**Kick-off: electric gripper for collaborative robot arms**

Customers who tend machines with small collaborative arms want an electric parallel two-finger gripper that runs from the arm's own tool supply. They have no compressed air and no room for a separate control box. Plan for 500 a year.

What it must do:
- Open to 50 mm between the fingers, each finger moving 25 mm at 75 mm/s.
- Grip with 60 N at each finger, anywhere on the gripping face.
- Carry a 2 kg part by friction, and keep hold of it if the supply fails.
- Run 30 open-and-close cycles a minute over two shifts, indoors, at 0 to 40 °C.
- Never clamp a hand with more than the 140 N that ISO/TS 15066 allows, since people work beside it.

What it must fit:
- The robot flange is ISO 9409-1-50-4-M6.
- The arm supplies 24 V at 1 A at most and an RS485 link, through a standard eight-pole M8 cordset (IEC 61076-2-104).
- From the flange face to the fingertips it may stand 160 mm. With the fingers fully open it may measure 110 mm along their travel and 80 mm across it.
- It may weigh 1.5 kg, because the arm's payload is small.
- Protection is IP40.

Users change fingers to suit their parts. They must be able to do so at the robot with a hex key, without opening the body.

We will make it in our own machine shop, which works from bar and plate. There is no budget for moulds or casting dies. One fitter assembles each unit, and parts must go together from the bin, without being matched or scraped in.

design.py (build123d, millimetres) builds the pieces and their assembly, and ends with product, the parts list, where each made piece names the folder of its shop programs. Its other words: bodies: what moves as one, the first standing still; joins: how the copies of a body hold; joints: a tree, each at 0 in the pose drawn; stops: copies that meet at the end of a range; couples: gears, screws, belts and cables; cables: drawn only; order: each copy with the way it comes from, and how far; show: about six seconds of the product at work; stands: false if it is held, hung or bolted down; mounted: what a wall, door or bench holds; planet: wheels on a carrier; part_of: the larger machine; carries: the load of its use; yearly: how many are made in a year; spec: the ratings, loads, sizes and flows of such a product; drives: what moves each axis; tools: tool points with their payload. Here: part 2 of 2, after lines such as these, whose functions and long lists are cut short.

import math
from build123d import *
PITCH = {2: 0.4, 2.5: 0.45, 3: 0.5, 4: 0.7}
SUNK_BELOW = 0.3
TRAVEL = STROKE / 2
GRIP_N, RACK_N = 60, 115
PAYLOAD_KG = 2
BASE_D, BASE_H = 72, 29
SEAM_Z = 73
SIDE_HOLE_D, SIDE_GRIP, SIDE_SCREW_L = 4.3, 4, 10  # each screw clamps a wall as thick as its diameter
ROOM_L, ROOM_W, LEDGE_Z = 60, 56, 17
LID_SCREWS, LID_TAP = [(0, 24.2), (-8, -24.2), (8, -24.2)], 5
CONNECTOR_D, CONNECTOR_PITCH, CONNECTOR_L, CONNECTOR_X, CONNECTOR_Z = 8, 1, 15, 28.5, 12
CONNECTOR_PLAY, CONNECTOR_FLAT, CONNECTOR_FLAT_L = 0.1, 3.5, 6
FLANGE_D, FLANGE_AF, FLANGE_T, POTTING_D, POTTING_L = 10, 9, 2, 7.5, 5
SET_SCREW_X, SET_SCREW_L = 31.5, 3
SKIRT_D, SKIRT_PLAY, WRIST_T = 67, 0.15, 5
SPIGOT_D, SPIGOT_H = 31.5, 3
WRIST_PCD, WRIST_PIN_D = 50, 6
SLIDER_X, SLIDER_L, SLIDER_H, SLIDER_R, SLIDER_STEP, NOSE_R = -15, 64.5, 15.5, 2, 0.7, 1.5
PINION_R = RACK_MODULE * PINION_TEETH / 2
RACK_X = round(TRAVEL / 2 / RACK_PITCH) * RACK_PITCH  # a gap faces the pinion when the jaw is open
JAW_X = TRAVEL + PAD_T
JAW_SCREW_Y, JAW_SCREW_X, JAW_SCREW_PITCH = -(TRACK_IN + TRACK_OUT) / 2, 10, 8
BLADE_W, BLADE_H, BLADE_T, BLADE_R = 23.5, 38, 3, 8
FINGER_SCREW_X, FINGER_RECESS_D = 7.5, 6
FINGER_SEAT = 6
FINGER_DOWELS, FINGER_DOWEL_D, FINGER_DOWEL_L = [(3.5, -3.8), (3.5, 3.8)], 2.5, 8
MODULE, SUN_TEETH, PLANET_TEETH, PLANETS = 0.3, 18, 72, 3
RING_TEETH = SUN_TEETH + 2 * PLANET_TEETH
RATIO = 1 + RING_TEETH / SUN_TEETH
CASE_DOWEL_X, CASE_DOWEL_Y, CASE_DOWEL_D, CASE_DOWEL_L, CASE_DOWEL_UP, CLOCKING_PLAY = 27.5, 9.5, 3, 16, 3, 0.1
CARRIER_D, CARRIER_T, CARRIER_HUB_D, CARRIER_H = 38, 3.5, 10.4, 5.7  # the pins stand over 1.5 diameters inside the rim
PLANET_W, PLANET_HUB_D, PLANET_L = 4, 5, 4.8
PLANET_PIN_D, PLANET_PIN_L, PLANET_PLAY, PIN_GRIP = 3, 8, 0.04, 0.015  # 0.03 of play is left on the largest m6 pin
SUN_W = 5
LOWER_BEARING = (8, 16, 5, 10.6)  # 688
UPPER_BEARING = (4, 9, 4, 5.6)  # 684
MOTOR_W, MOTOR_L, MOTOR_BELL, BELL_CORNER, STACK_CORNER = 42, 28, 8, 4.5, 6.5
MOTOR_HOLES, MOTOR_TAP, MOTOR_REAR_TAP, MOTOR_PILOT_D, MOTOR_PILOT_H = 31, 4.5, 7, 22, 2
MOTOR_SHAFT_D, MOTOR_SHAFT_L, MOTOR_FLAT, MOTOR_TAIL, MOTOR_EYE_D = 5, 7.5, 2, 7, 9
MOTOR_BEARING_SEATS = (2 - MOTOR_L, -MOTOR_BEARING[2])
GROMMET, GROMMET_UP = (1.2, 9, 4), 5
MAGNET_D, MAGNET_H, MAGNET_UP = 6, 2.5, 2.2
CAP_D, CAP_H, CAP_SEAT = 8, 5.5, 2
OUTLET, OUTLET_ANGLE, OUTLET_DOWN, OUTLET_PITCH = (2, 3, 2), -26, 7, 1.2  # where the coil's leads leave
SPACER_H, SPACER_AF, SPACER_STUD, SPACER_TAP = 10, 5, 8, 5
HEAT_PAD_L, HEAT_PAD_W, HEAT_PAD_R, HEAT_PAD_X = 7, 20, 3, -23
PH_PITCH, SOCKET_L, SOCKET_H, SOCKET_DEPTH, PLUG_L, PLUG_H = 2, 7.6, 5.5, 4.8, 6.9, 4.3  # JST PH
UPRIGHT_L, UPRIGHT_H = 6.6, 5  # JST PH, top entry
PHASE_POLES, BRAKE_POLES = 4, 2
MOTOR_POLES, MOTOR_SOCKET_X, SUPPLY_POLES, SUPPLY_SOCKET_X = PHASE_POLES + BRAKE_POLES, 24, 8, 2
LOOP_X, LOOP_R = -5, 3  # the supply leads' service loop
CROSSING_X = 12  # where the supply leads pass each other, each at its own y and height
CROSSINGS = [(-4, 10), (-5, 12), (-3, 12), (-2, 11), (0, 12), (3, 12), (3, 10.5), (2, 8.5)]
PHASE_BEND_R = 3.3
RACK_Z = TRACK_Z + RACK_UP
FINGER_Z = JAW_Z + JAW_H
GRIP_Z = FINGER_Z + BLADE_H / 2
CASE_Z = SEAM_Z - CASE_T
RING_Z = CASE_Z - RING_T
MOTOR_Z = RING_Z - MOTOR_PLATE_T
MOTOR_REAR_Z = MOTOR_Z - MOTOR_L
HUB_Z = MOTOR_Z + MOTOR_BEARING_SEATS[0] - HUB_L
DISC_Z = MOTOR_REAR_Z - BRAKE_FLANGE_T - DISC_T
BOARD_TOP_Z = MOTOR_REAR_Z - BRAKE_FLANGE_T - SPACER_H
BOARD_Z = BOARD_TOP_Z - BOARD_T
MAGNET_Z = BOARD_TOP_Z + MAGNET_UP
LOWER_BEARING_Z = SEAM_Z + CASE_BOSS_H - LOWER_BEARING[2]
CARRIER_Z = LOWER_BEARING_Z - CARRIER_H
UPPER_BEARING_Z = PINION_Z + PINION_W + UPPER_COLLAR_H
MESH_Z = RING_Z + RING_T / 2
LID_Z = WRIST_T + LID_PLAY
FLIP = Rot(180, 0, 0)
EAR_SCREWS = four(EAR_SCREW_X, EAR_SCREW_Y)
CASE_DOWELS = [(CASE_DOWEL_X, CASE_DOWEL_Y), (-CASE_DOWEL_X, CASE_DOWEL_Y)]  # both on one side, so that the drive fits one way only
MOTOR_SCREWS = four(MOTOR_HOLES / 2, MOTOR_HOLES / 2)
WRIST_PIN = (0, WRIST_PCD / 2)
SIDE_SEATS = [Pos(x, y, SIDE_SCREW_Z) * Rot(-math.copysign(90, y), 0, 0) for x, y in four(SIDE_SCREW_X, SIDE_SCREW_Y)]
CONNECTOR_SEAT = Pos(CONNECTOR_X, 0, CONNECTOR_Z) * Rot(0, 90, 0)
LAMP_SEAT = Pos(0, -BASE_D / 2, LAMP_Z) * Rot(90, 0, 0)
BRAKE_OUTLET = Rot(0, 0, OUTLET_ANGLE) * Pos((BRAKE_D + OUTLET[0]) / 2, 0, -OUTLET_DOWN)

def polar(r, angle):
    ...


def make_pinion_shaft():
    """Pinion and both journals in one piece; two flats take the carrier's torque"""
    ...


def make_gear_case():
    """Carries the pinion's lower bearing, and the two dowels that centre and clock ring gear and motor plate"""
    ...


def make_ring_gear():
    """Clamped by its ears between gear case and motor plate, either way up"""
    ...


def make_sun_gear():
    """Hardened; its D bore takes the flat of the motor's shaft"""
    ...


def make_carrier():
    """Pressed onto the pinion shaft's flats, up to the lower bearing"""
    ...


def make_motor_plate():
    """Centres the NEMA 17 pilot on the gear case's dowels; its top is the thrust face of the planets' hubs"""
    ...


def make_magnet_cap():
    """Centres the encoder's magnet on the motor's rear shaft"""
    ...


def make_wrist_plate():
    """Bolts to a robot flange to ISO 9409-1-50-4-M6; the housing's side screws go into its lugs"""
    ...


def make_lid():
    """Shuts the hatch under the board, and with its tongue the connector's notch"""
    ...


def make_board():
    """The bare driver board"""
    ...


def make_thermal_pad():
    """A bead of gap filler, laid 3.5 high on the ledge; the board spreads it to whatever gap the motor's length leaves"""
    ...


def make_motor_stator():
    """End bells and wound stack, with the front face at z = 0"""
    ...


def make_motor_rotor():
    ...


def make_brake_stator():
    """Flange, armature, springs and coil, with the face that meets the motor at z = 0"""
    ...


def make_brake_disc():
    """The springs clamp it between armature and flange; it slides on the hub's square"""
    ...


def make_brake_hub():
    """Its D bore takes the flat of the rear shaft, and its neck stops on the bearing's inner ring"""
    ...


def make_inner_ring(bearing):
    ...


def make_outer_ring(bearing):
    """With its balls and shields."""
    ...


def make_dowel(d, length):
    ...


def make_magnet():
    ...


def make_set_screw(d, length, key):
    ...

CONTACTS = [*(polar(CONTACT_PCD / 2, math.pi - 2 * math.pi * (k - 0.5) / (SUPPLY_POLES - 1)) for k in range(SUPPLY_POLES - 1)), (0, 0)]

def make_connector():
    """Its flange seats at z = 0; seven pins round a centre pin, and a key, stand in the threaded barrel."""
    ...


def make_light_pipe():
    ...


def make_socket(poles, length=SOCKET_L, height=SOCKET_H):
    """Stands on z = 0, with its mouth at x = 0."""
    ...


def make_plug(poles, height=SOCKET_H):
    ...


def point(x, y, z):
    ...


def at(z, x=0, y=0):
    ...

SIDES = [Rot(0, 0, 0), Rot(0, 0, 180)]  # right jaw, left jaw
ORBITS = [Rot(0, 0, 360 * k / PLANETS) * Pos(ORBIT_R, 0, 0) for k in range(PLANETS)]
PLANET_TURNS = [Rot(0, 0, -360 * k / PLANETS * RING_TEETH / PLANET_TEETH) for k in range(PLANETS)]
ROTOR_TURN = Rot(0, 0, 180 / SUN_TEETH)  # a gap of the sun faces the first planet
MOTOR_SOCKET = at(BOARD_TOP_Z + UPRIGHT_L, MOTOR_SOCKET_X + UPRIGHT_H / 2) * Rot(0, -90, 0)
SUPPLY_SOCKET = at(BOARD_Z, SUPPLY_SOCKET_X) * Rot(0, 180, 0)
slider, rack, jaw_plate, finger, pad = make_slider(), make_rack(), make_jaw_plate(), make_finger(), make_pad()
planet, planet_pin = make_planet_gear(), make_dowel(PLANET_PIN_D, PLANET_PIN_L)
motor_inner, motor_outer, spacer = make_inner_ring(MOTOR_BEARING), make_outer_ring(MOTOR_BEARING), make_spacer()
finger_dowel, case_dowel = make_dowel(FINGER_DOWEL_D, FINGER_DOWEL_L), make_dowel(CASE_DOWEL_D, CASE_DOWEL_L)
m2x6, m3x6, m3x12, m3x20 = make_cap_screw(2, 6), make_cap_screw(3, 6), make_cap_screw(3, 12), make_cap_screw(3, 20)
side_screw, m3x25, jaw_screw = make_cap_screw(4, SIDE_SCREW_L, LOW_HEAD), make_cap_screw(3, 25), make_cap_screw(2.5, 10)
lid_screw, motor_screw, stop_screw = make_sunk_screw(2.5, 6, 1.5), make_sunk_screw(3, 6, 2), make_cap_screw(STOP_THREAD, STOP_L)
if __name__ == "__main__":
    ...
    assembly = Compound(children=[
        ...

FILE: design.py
        *[side * at(FINGER_Z - FINGER_DOWEL_L / 2, JAW_X + x, y) * finger_dowel for side in SIDES for x, y in FINGER_DOWELS],  # Finger dowel
        *[side * at(FINGER_Z + FINGER_SEAT, JAW_X + FINGER_SCREW_X) * m3x12 for side in SIDES],  # Finger screw
        *[side * at(FINGER_Z, TRAVEL) * Plane.YZ.location * pad for side in SIDES],  # Pad
        at(CARRIER_Z) * make_pinion_shaft(),  # Pinion shaft-1
        at(UPPER_BEARING_Z) * make_inner_ring(UPPER_BEARING),  # Upper bearing inner ring-1
        at(UPPER_BEARING_Z) * make_outer_ring(UPPER_BEARING),  # Upper bearing outer ring-1
        at(LOWER_BEARING_Z) * make_inner_ring(LOWER_BEARING),  # Lower bearing inner ring-1
        at(LOWER_BEARING_Z) * make_outer_ring(LOWER_BEARING),  # Lower bearing outer ring-1
        at(CASE_Z) * make_gear_case(),  # Gear case-1
        *[at(SEAM_Z + CASE_DOWEL_UP - CASE_DOWEL_L, *p) * case_dowel for p in CASE_DOWELS],  # Case dowel
        *[at(MOTOR_Z, *p) * FLIP * m3x20 for p in EAR_SCREWS],  # Case screw
        at(CARRIER_Z) * make_carrier(),  # Carrier-1
        *[at(CARRIER_Z + CARRIER_T - PLANET_PIN_L) * orbit * planet_pin for orbit in ORBITS],  # Planet pin
        *[at(MESH_Z - PLANET_L / 2) * orbit * turn * planet for orbit, turn in zip(ORBITS, PLANET_TURNS)],  # Planet gear
        at(RING_Z) * make_ring_gear(),  # Ring gear-1
        at(MOTOR_Z + MOTOR_SHAFT_L - SUN_W) * ROTOR_TURN * make_sun_gear(),  # Sun gear-1
        at(MOTOR_Z) * make_motor_plate(),  # Motor plate-1
        at(MOTOR_Z) * make_motor_stator(),  # Motor stator-1
        at(MOTOR_Z) * ROTOR_TURN * make_motor_rotor(),  # Motor rotor-1
        *[at(MOTOR_Z + seat) * motor_inner for seat in MOTOR_BEARING_SEATS],  # Motor bearing inner ring
        *[at(MOTOR_Z + seat) * motor_outer for seat in MOTOR_BEARING_SEATS],  # Motor bearing outer ring
        *[at(RING_Z - SUNK_BELOW, *p) * motor_screw for p in MOTOR_SCREWS],  # Motor screw
        at(MOTOR_REAR_Z) * make_brake_stator(),  # Brake stator-1
        at(DISC_Z) * ROTOR_TURN * make_brake_disc(),  # Brake disc-1
        at(HUB_Z) * ROTOR_TURN * make_brake_hub(),  # Brake hub-1
        at(MAGNET_Z + MAGNET_H - CAP_SEAT) * make_magnet_cap(),  # Magnet cap-1
        at(MAGNET_Z) * make_magnet(),  # Encoder magnet-1
        *[at(BOARD_TOP_Z, *p) * spacer for p in MOTOR_SCREWS],  # Spacer
        at(BOARD_Z) * make_board(),  # Board-1
        *[at(BOARD_Z, *p) * FLIP * m3x6 for p in MOTOR_SCREWS],  # Board screw
        MOTOR_SOCKET * make_socket(MOTOR_POLES, UPRIGHT_L, UPRIGHT_H),  # Phase socket-1
        MOTOR_SOCKET * make_plug(MOTOR_POLES, UPRIGHT_H),  # Phase plug-1
        SUPPLY_SOCKET * make_socket(SUPPLY_POLES),  # Supply socket-1
        SUPPLY_SOCKET * make_plug(SUPPLY_POLES),  # Supply plug-1
        at(LEDGE_Z, HEAT_PAD_X) * make_thermal_pad(),  # Thermal pad-1
        at(0) * CONNECTOR_SEAT * make_connector(),  # Connector-1
        at(CONNECTOR_Z - CONNECTOR_FLAT - SET_SCREW_L, SET_SCREW_X) * FLIP * make_set_screw(3, SET_SCREW_L, 1.5),  # Connector screw-1
        at(0) * LAMP_SEAT * make_light_pipe(),  # Light pipe-1
        at(LID_Z) * make_lid(),  # Lid-1
        *[at(LID_Z, *p) * FLIP * lid_screw for p in LID_SCREWS],  # Lid screw
        at(0) * make_wrist_plate(),  # Wrist plate-1
        at(-SPIGOT_H, *WRIST_PIN) * make_dowel(WRIST_PIN_D, SPIGOT_H + WRIST_T),  # Wrist pin-1
        *[at(0) * seat * side_screw for seat in SIDE_SEATS],  # Side screw
    ])


# The product

UP, DOWN = [0, 0, 1], [0, 0, -1]
# The motor is ordered with both shaft ends cut to length and flatted, the front one stepped down, and its rear bell tapped.
MOTOR = "high-torque hybrid stepper motor NEMA 17, 42 x 28, two shaft ends, 24 V drive, 0.85 A, 0.25 N m"
BRAKE = "ultra-thin spring-applied power-off brake, 32 x 9 on a 42 square flange, 24 V 5 W, 0.15 N m"
BLACK, BRIGHT = "#2e2e30 anodised aluminium", "aluminium"
JAWS = [(1, "right jaw", 1), (2, "left jaw", -1)]  # number, name, and the way along X in which it opens
PLANET_NUMBERS = range(1, PLANETS + 1)
LEAD_COLOURS = ["white", "brown", "green", "yellow", "grey", "pink", "blue", "red"]  # of pins 1 to 8, as in an M8 cordset
SUPPLY_PINS = [8, 7, 1, 2, 3, 4, 5, 6]  # the connector's pin on each pole of the supply plug
PHASE_COLOURS = ["black", "green", "red", "blue"]
PLUG_TOP_Z = BOARD_TOP_Z + UPRIGHT_L + PLUG_L - SOCKET_DEPTH


def copies(name, count):
    return [f"{name}-{k + 1}" for k in range(count)]


def pair(name, jaw):
    return [f"{name}-{2 * jaw - 1}", f"{name}-{2 * jaw}"]


def made(folder, material, finish):
    return {"folder": folder, "material": material, "finish": finish}


def thread(male, d, pitch, start, end, x=0, y=0):
    return {"male": male, "d": d, "pitch": pitch, "from": [x, y, start], "to": [x, y, end]}


def put(names, way, travel):
    return {"put": [names] if isinstance(names, str) else names, "from": way, "travel": travel}


def pole_y(k, poles):
    return (k - (poles - 1) / 2) * PH_PITCH


def supply_lead(k):
    """From a contact of the connector, under the socket and back in a service loop, to its pole of the supply plug; 41 to 42.5 long."""
    pin, start = SUPPLY_PINS[k], CONNECTOR_X - FLANGE_T - POTTING_L
    (down, y), pole, high = CONTACTS[pin - 1], pole_y(k, SUPPLY_POLES), BOARD_Z - SOCKET_H / 2
    return {"d": 0.9, "finish": f"{LEAD_COLOURS[pin - 1]} plastic", "through": [
        ["frame", point(start, y, CONNECTOR_Z - down), [-1, 0, 0]],
        ["frame", point(CROSSING_X, *CROSSINGS[k]), [-1, (pole - y) / (start - LOOP_X), 0]],
        ["frame", point(LOOP_X, pole, high - 2 * LOOP_R), [-1, 0, 0]],
        ["frame", point(LOOP_X - LOOP_R, pole, high - LOOP_R), UP],
        ["frame", point(LOOP_X, pole, high), [1, 0, 0]],
        ["frame", point(SUPPLY_SOCKET_X - PLUG_L + SOCKET_DEPTH, pole, high), [1, 0, 0]]]}


def phase_lead(k):
    """From the phase plug, up and round, into the motor's grommet."""
    pole, y, high = pole_y(BRAKE_POLES + k, MOTOR_POLES), pole_y(k, PHASE_POLES), MOTOR_REAR_Z + GROMMET_UP
    grommet = MOTOR_W / 2 + GROMMET[0]
    return {"d": 1, "finish": f"{PHASE_COLOURS[k]} plastic", "through": [
        ["frame", point(MOTOR_SOCKET_X, pole, PLUG_TOP_Z), UP],
        ["frame", point(grommet + PHASE_BEND_R, (pole + y) / 2, high - PHASE_BEND_R), [0, -0.3, 1]],
        ["frame", point(grommet, y, high), [-1, 0, 0]]]}


def brake_lead(k):
    """From the coil's outlet, past the socket's end and over in a half loop, into the phase plug."""
    x, y, z = (Pos(0, 0, MOTOR_REAR_Z) * BRAKE_OUTLET * Pos(0, (0.5 - k) * OUTLET_PITCH)).position
    (east, north), pole, rise = polar(1, math.radians(OUTLET_ANGLE)), pole_y(k, MOTOR_POLES), PLUG_TOP_Z - z
    far = y + (MOTOR_SOCKET_X - x) * north / east
    return {"d": 0.8, "finish": "yellow plastic", "through": [
        ["frame", point(x, y, z), [east, north, 0]],
        ["frame", point(MOTOR_SOCKET_X - rise * east, far - rise * north, z), [east, north, 0]],
        ["frame", point(MOTOR_SOCKET_X, far, PLUG_TOP_Z), UP],
        ["frame", point(MOTOR_SOCKET_X, (far + pole) / 2, PLUG_TOP_Z + (pole - far) / 2), [0, 1, 0]],
        ["frame", point(MOTOR_SOCKET_X, pole, PLUG_TOP_Z), DOWN]]}


def slider_group(k, way):
    return {"group": f"slider {k}", "steps": [
        {"put": [f"Slider-{k}"]}, put(f"Rack-{k}", [0, way, 0], 10), put(pair("Rack screw", k), [0, way, 0], 12)]}


def finger_steps(k):
    return [
        {"group": f"jaw plate {k}", "steps": [
            {"put": [f"Jaw plate-{k}"]}, put(pair("Jaw dowel", k), DOWN, 10), put(pair("Finger dowel", k), UP, 10)]},
        put(f"@jaw plate {k}", UP, 20), put(pair("Jaw screw", k), UP, 20),
        {"group": f"finger {k}", "steps": [{"put": [f"Finger-{k}"]}, put(f"Pad-{k}", [(-1) ** k, 0, 0], 10)]},
        put(f"@finger {k}", UP, 20), put(f"Finger screw-{k}", UP, 50)]


product = {
    "name": "Electric parallel gripper, 50 mm stroke",
    "yearly": 500,
    "part_of": "collaborative robot arm",
    "stands": False,
    "mounted": ["Wrist plate-1"],  # by four countersunk M6 screws that belong to the robot
    "pieces": {
        "Housing": made("housing", "aluminium 6061-T6", BLACK),
        "Guide cover": made("guide_cover", "aluminium 6061-T6", BLACK),
        "Slider": made("slider", "stainless steel 420", "stainless steel"),
        "Rack": made("rack", "case-hardening steel 16MnCr5", "steel"),
        "Jaw plate": made("jaw_plate", "aluminium 6061-T6", BRIGHT),
        "Finger": made("finger", "aluminium 6061-T6", BRIGHT),
        "Pad": made("pad", "rubber NBR", "black rubber"),
        "Pinion shaft": made("pinion_shaft", "alloy steel 42CrMo4", "steel"),
        "Gear case": made("gear_case", "aluminium 6061-T6", BRIGHT),
        "Carrier": made("carrier", "alloy steel 42CrMo4", "steel"),
        "Planet gear": made("planet_gear", "alloy steel 42CrMo4", "steel"),
        "Ring gear": made("ring_gear", "alloy steel 42CrMo4", "steel"),
        "Sun gear": made("sun_gear", "alloy steel 42CrMo4", "steel"),
        "Motor plate": made("motor_plate", "aluminium 6061-T6", BRIGHT),
        "Magnet cap": made("magnet_cap", "brass C360", "brass"),
        "Board": made("board", "FR4", "green plastic"),
        "Lid": made("lid", "aluminium 5052-H32", BLACK),
        "Wrist plate": made("wrist_plate", "aluminium 6061-T6", BLACK),
        "Motor stator": {"bought": MOTOR, "material": "steel", "finish": "blackened steel", "grams": 128, "threads": [
            thread(False, 3, PITCH[3], start, end, *p)
            for p in MOTOR_SCREWS for start, end in ((0, -MOTOR_TAP), (-MOTOR_L, MOTOR_REAR_TAP - MOTOR_L))]},
        "Motor rotor": {"bought": MOTOR, "material": "steel", "finish": "steel", "grams": 49},
        "Motor bearing inner ring": {"bought": MOTOR, "material": "steel", "finish": "steel", "grams": 1.5},
        "Motor bearing outer ring": {"bought": MOTOR, "material": "steel", "finish": "steel", "grams": 3.5},
        "Brake stator": {"bought": BRAKE, "material": "steel", "finish": "zinc steel", "grams": 52},
        "Brake disc": {"bought": BRAKE, "material": "phenolic laminate", "finish": "dark grey plastic", "grams": 1.2},
        "Brake hub": {"bought": "square brake hub 9 x 5.8, D bore 5", "material": "stainless steel 303", "finish": "stainless steel", "grams": 2},
        "Upper bearing inner ring": {"bought": "BEARING 684"},
        "Upper bearing outer ring": {"bought": "BEARING 684"},
        "Lower bearing inner ring": {"bought": "BEARING 688"},
        "Lower bearing outer ring": {"bought": "BEARING 688"},
        "Planet pin": {"bought": "hardened dowel pin 3 m6 x 8 to ISO 8734", "material": "bearing steel 100Cr6", "finish": "steel", "grams": 0.4},
        "Encoder magnet": {"bought": "MAGNET 6x2.5"},  # magnetised across its diameter; grade N35SH, for 150 C
        "Spacer": {"bought": "hexagon spacer M3 x 10, male and female", "material": "brass", "finish": "brass", "grams": 1.9, "threads": [
            thread(True, 3, PITCH[3], SPACER_H, SPACER_H + SPACER_STUD), thread(False, 3, PITCH[3], 0, SPACER_TAP)]},
        "Phase socket": {"bought": "JST B6B-PH-SM4-TB socket, 6 poles, 2 A", "material": "PA6", "finish": "white plastic", "grams": 0.7},
        "Phase plug": {"bought": "JST PHR-6 plug, 6 poles, 2 A", "material": "PA6", "finish": "white plastic", "grams": 0.45},
        "Supply socket": {"bought": "JST S8B-PH-SM4-TB socket, 8 poles, 2 A", "material": "PA6", "finish": "white plastic", "grams": 0.9},
        "Supply plug": {"bought": "JST PHR-8 plug, 8 poles, 2 A", "material": "PA6", "finish": "white plastic", "grams": 0.6},
        # It is bought as a finished, tested harness with the supply plug on its leads, and takes any M8 eight-pole cordset.
        "Connector": {"bought": "M8 male panel connector, rear mounting, 8 poles, IEC 61076-2-104, with leads, 30 V 1.5 A",
                      "material": "brass", "finish": "nickel", "inside": "black plastic", "grams": 6,
                      "threads": [thread(True, CONNECTOR_D, CONNECTOR_PITCH, CONNECTOR_L, BASE_D / 2 - CONNECTOR_X)]},
        "Thermal pad": {"bought": "dispensed silicone thermal gap filler, 3.5 W/m K", "material": "silicone", "finish": "grey rubber", "grams": 0.6},
        "Light pipe": {"bought": "barbed press-in light pipe 3 x 9, green", "material": "PC", "finish": "#12a532 plastic", "grams": 0.1},
        # Screws and spacers are set with medium threadlocker; those of jaws, fingers and racks are class 12.9.
        "Cover screw": {"bought": "ISO4762 M3x25", "finish": "stainless steel"},
        "Side screw": {"bought": "low-head socket cap screw M4x10 to DIN 7984", "material": "steel", "finish": "blackened steel", "grams": 1.7,
                       "threads": [thread(True, 4, PITCH[4], 0, -SIDE_SCREW_L)]},  # its low head stays inside the base's outline
        "Case screw": {"bought": "ISO4762 M3x20"},
        "Jaw screw": {"bought": "ISO4762 M2.5x10", "finish": "zinc steel"},
        "Finger screw": {"bought": "ISO4762 M3x12"},
        "Board screw": {"bought": "ISO4762 M3x6"},
        "Rack screw": {"bought": "ISO4762 M2x6"},
        "Motor screw": {"bought": "ISO10642 M3x6"},
        "Lid screw": {"bought": "ISO10642 M2.5x6"},
        "Stop screw": {"bought": "ISO4762 M3x8"},  # tightened on its head
        "Connector screw": {"bought": "ISO4026 M3x3"},  # bears on the barrel's flat
        "Cover dowel": {"bought": "ISO2338 3x10"},
        "Case dowel": {"bought": "ISO2338 3x16"},
        "Jaw dowel": {"bought": "ISO2338 2.5x6"},
        "Finger dowel": {"bought": "ISO2338 2.5x8"},
        "Wrist pin": {"bought": "ISO2338 6x8"},
    },
    "bodies": {
        "frame": ["Housing-1"],
        **{name: [f"{piece}-{k}" for piece in ("Slider", "Rack", "Jaw plate", "Finger", "Finger screw", "Pad")]
           + pair("Rack screw", k) + pair("Jaw screw", k) + pair("Jaw dowel", k) + pair("Finger dowel", k) for k, name, _ in JAWS},
        "pinion": ["Pinion shaft-1", "Carrier-1", "Upper bearing inner ring-1", "Lower bearing inner ring-1", *copies("Planet pin", PLANETS)],
        **{f"planet {k}": [f"Planet gear-{k}"] for k in PLANET_NUMBERS},
        "rotor": ["Motor rotor-1", "Sun gear-1", "Brake hub-1", "Brake disc-1", "Magnet cap-1", "Encoder magnet-1",
                  *copies("Motor bearing inner ring", 2)],
    },
    "joins": [
        *[[dowel, "Housing-1", "press"] for dowel in copies("Cover dowel", 2)],
        *[[dowel, "Gear case-1", "press"] for dowel in copies("Case dowel", 2)],
        *[[dowel, f"Jaw plate-{k}", "press"] for k, _, _ in JAWS for dowel in pair("Jaw dowel", k) + pair("Finger dowel", k)],
        *[[f"Pad-{k}", f"Finger-{k}", "glue"] for k, _, _ in JAWS],
        ["Upper bearing inner ring-1", "Pinion shaft-1", "press"],
        ["Lower bearing outer ring-1", "Gear case-1", "press"],
        ["Lower bearing inner ring-1", "Pinion shaft-1", "press"],
        ["Carrier-1", "Pinion shaft-1", "press"],
        *[[f"Planet pin-{k}", "Carrier-1", "press"] for k in PLANET_NUMBERS],
        ["Sun gear-1", "Motor rotor-1", "glue"],
        ["Brake hub-1", "Motor rotor-1", "glue"],  # retaining compound, cured before the brake goes on
        ["Magnet cap-1", "Motor rotor-1", "glue"],
        ["Encoder magnet-1", "Magnet cap-1", "glue"],
        ["Phase socket-1", "Board-1", "solder"],
        ["Supply socket-1", "Board-1", "solder"],
        # The plugs are held by their contacts and friction locks and pull out by hand
        ["Phase plug-1", "Phase socket-1", "press"],
        ["Supply plug-1", "Supply socket-1", "press"],
        ["Thermal pad-1", "Housing-1", "glue"],  # it cures in place
        ["Light pipe-1", "Housing-1", "press"],
        ["Wrist pin-1", "Wrist plate-1", "press"],
    ],

    "joints": [
        *[{"name": name, "type": "slide", "on": "frame", "moves": name, "at": point(way * RACK_X, way * JAW_SCREW_Y, RACK_Z),
           "axis": [way, 0, 0], "range": [-TRAVEL, 0]} for _, name, way in JAWS],
        {"name": "pinion", "type": "hinge", "on": "frame", "moves": "pinion", "at": point(0, 0, RACK_Z), "axis": UP},
        *[{"name": f"planet {k}", "type": "hinge", "on": "pinion", "moves": f"planet {k}",
           "at": point(orbit.position.X, orbit.position.Y, MESH_Z), "axis": UP} for k, orbit in zip(PLANET_NUMBERS, ORBITS)],
        {"name": "rotor", "type": "hinge", "on": "frame", "moves": "rotor", "at": point(0, 0, MOTOR_Z), "axis": UP},
    ],
    "couples": [
        {"follows": "pinion", "drive": "right jaw", "ratio": math.degrees(1 / PINION_R), "between": ["Pinion shaft-1", "Rack-1"]},
        {"follows": "left jaw", "drive": "pinion", "ratio": math.radians(PINION_R), "between": ["Rack-2", "Pinion shaft-1"]},
        *[{"follows": f"planet {k}", "drive": "pinion", "ratio": -RING_TEETH / PLANET_TEETH,
           "between": [f"Planet gear-{k}", "Ring gear-1"], "planet": True} for k in PLANET_NUMBERS],
        {"follows": "rotor", "drive": "pinion", "ratio": RATIO, "between": ["Sun gear-1", "Planet gear-1"], "planet": True},
    ],
    "stops": [
        *[{"joint": name, "at": 0, "between": [f"Slider-{k}", f"Stop screw-{k}"]} for k, name, _ in JAWS],
        *[{"joint": name, "at": -TRAVEL, "between": [f"Pad-{k}", f"Pad-{3 - k}"]} for k, name, _ in JAWS],
    ],
    # The motor gives 115 N at each of the two racks; the driver limits the grip to 60 N. 75 mm/s a jaw is 150 mm/s across the gap.
    # The jaws move at a quarter of the gripping current; the full grip comes only at the part's taught width.
    "drives": [{"joint": "right jaw", "by": ["Motor stator-1", "Motor rotor-1"], "rated": GRIP_N, "peak": RACK_N, "speed": 75, "brake": True}],
    "tools": [{"on": "Finger-1", "at": point(TRAVEL, 0, GRIP_Z), "payload_kg": PAYLOAD_KG}],
    # Rails: 24 V, 1 A at most, from the robot controller's unswitched supply through connector, supply plug, fuse F1 and diode D1;
    #   3.3 V, 0.1 A, from step-down converter U1.
    # Motor: two phases of 0.85 A rms, 1.2 A peak at most, from bridges U3 and U4, through the phase plug and four leads.
    # Brake: 24 V, 0.21 A to lift it and half of that while the jaws move, from switch Q1 with diode D6, through the phase plug and two leads.
    # Encoder: angle chip U5 under the magnet. Motor temperature: thermistor R13. Lamp: D4 behind the light pipe. All on the board.
    # Eight supply leads, by the connector's pins: 8 24 V, 7 0 V, 2 and 1 RS485 A and B (U6, behind TVS array D5), 4 and 3 inputs 1 and 2
    #   (U7, U8), 5 and 6 the sourcing 24 V outputs 1 and 2 of 0.1 A (U9, U10).
    # It has no fan or stop button. The robot's stop leaves the 24 V on and opens input 2, which halts the jaws and keeps the grip;
    # The brake is set whenever the jaws stand still, and before a grip is reported, so the part stays held if the supply itself fails.
    "cables": [*map(supply_lead, range(SUPPLY_POLES)), *map(phase_lead, range(PHASE_POLES)), *map(brake_lead, range(BRAKE_POLES))],
    "order": [
        {"group": "motor", "steps": [
            {"put": ["Motor stator-1", "Motor rotor-1", *copies("Motor bearing inner ring", 2), *copies("Motor bearing outer ring", 2)]},
            put("Brake hub-1", DOWN, 12), put("Magnet cap-1", DOWN, 10), put("Encoder magnet-1", DOWN, 10), put("Motor plate-1", UP, 15),
            put(copies("Motor screw", 4), UP, 15), put("Sun gear-1", UP, 10)]},
        {"group": "carrier", "steps": [{"put": ["Carrier-1"]}, put(copies("Planet pin", PLANETS), DOWN, 10)]},
        {"group": "drive", "steps": [
            {"put": ["Gear case-1"]}, put(copies("Case dowel", 2), UP, 20),
            put(["Lower bearing outer ring-1", "Lower bearing inner ring-1"], UP, 10), put("Pinion shaft-1", UP, 15),
            put("@carrier", DOWN, 20), put(["Upper bearing outer ring-1", "Upper bearing inner ring-1"], UP, 10)]},
        {"group": "board", "steps": [{"put": ["Board-1"]}, put("Phase socket-1", UP, 10), put("Supply socket-1", DOWN, 10)]},
        *[slider_group(k, way) for k, _, way in JAWS],
        # The head is stacked on the upturned cover, one mesh at a time. Both sliders lie on their stops, which times the racks,
        # and the carrier is rocked until the pinion drops in; ring gear and motor plate ride on the dowels before their teeth meet.
        {"group": "head", "steps": [
            {"put": ["Guide cover-1"]}, *[put(f"@slider {k}", [way, 0, 0], 65) for k, _, way in JAWS], put(copies("Stop screw", 2), DOWN, 12),
            put("@drive", DOWN, 25), *[put(f"Planet gear-{k}", DOWN, 15) for k in PLANET_NUMBERS], put("Ring gear-1", DOWN, 15),
            put("@motor", DOWN, 15), put(copies("Case screw", 4), DOWN, 60),
            put(["Brake stator-1", "Brake disc-1"], DOWN, 15), put(copies("Spacer", 4), DOWN, 15),
            put("@board", DOWN, 15), put(copies("Board screw", 4), DOWN, 15), {"put": ["Phase plug-1"], "path": [[0, 0, 5.5], [30, 0, 0]]}]},
        {"group": "wrist", "steps": [{"put": ["Wrist plate-1"]}, put("Wrist pin-1", DOWN, 10)]},
        {"put": ["Housing-1"]},
        put(copies("Cover dowel", 2), UP, 10), put("Light pipe-1", [0, -1, 0], 15),
        # The connector goes in through the hatch without turning; its plug hangs out of the hatch until the head is in.
        {"put": ["Connector-1"], "path": [[-CONNECTOR_L - 1, 0, 0], [0, 0, -20]]}, put("Connector screw-1", DOWN, 12),
        put("Thermal pad-1", UP, 65), put("@head", UP, 70), put(copies("Cover screw", 4), UP, 35),
        {"put": ["Supply plug-1"], "path": [[-6, 0, 0], [0, 0, -19]]},
        put("Lid-1", DOWN, 12), put(copies("Lid screw", 3), DOWN, 15),
        *finger_steps(1), *finger_steps(2),
        put("@wrist", DOWN, 20), put(pair("Side screw", 1), [0, 1, 0], 35), put(pair("Side screw", 2), [0, -1, 0], 35),
    ],
    "show": [
        {"light": True, "seconds": 0.5},
        {"move": {"right jaw": -TRAVEL}, "seconds": 1.4},
        {"move": {"right jaw": 0}, "seconds": 1.4},
        {"move": {"right jaw": 10 - TRAVEL}, "seconds": 1},
        {"light": True, "seconds": 0.8},
        {"move": {"right jaw": 0}, "seconds": 1},
    ],
    "carries": [{"on": ["Finger-1", "Finger-2"], "newtons": 150}],
    "spec": {
        "grams": 1300, "volts": 24, "watts": 24, "ip": 40,
        "size": [2 * (SLIDER_X + SLIDER_L), BASE_D, SPIGOT_H + FINGER_Z + BLADE_H],
        "mates": [["Wrist plate-1", "PCD 50"], ["Motor plate-1", "NEMA 17"], ["Connector-1", "M8x1"]],
        "work": [{"drive": "right jaw", "by": "motor", "out": "left jaw", "travel": TRAVEL, "newtons": GRIP_N, "rated": RACK_N}],
        "loads": [{"on": f"Finger-{k}", "newtons": GRIP_N, "way": [way, 0, 0], "at": point(way * JAW_X, 0, GRIP_Z)}
                  for k, _, way in JAWS],
    },
}
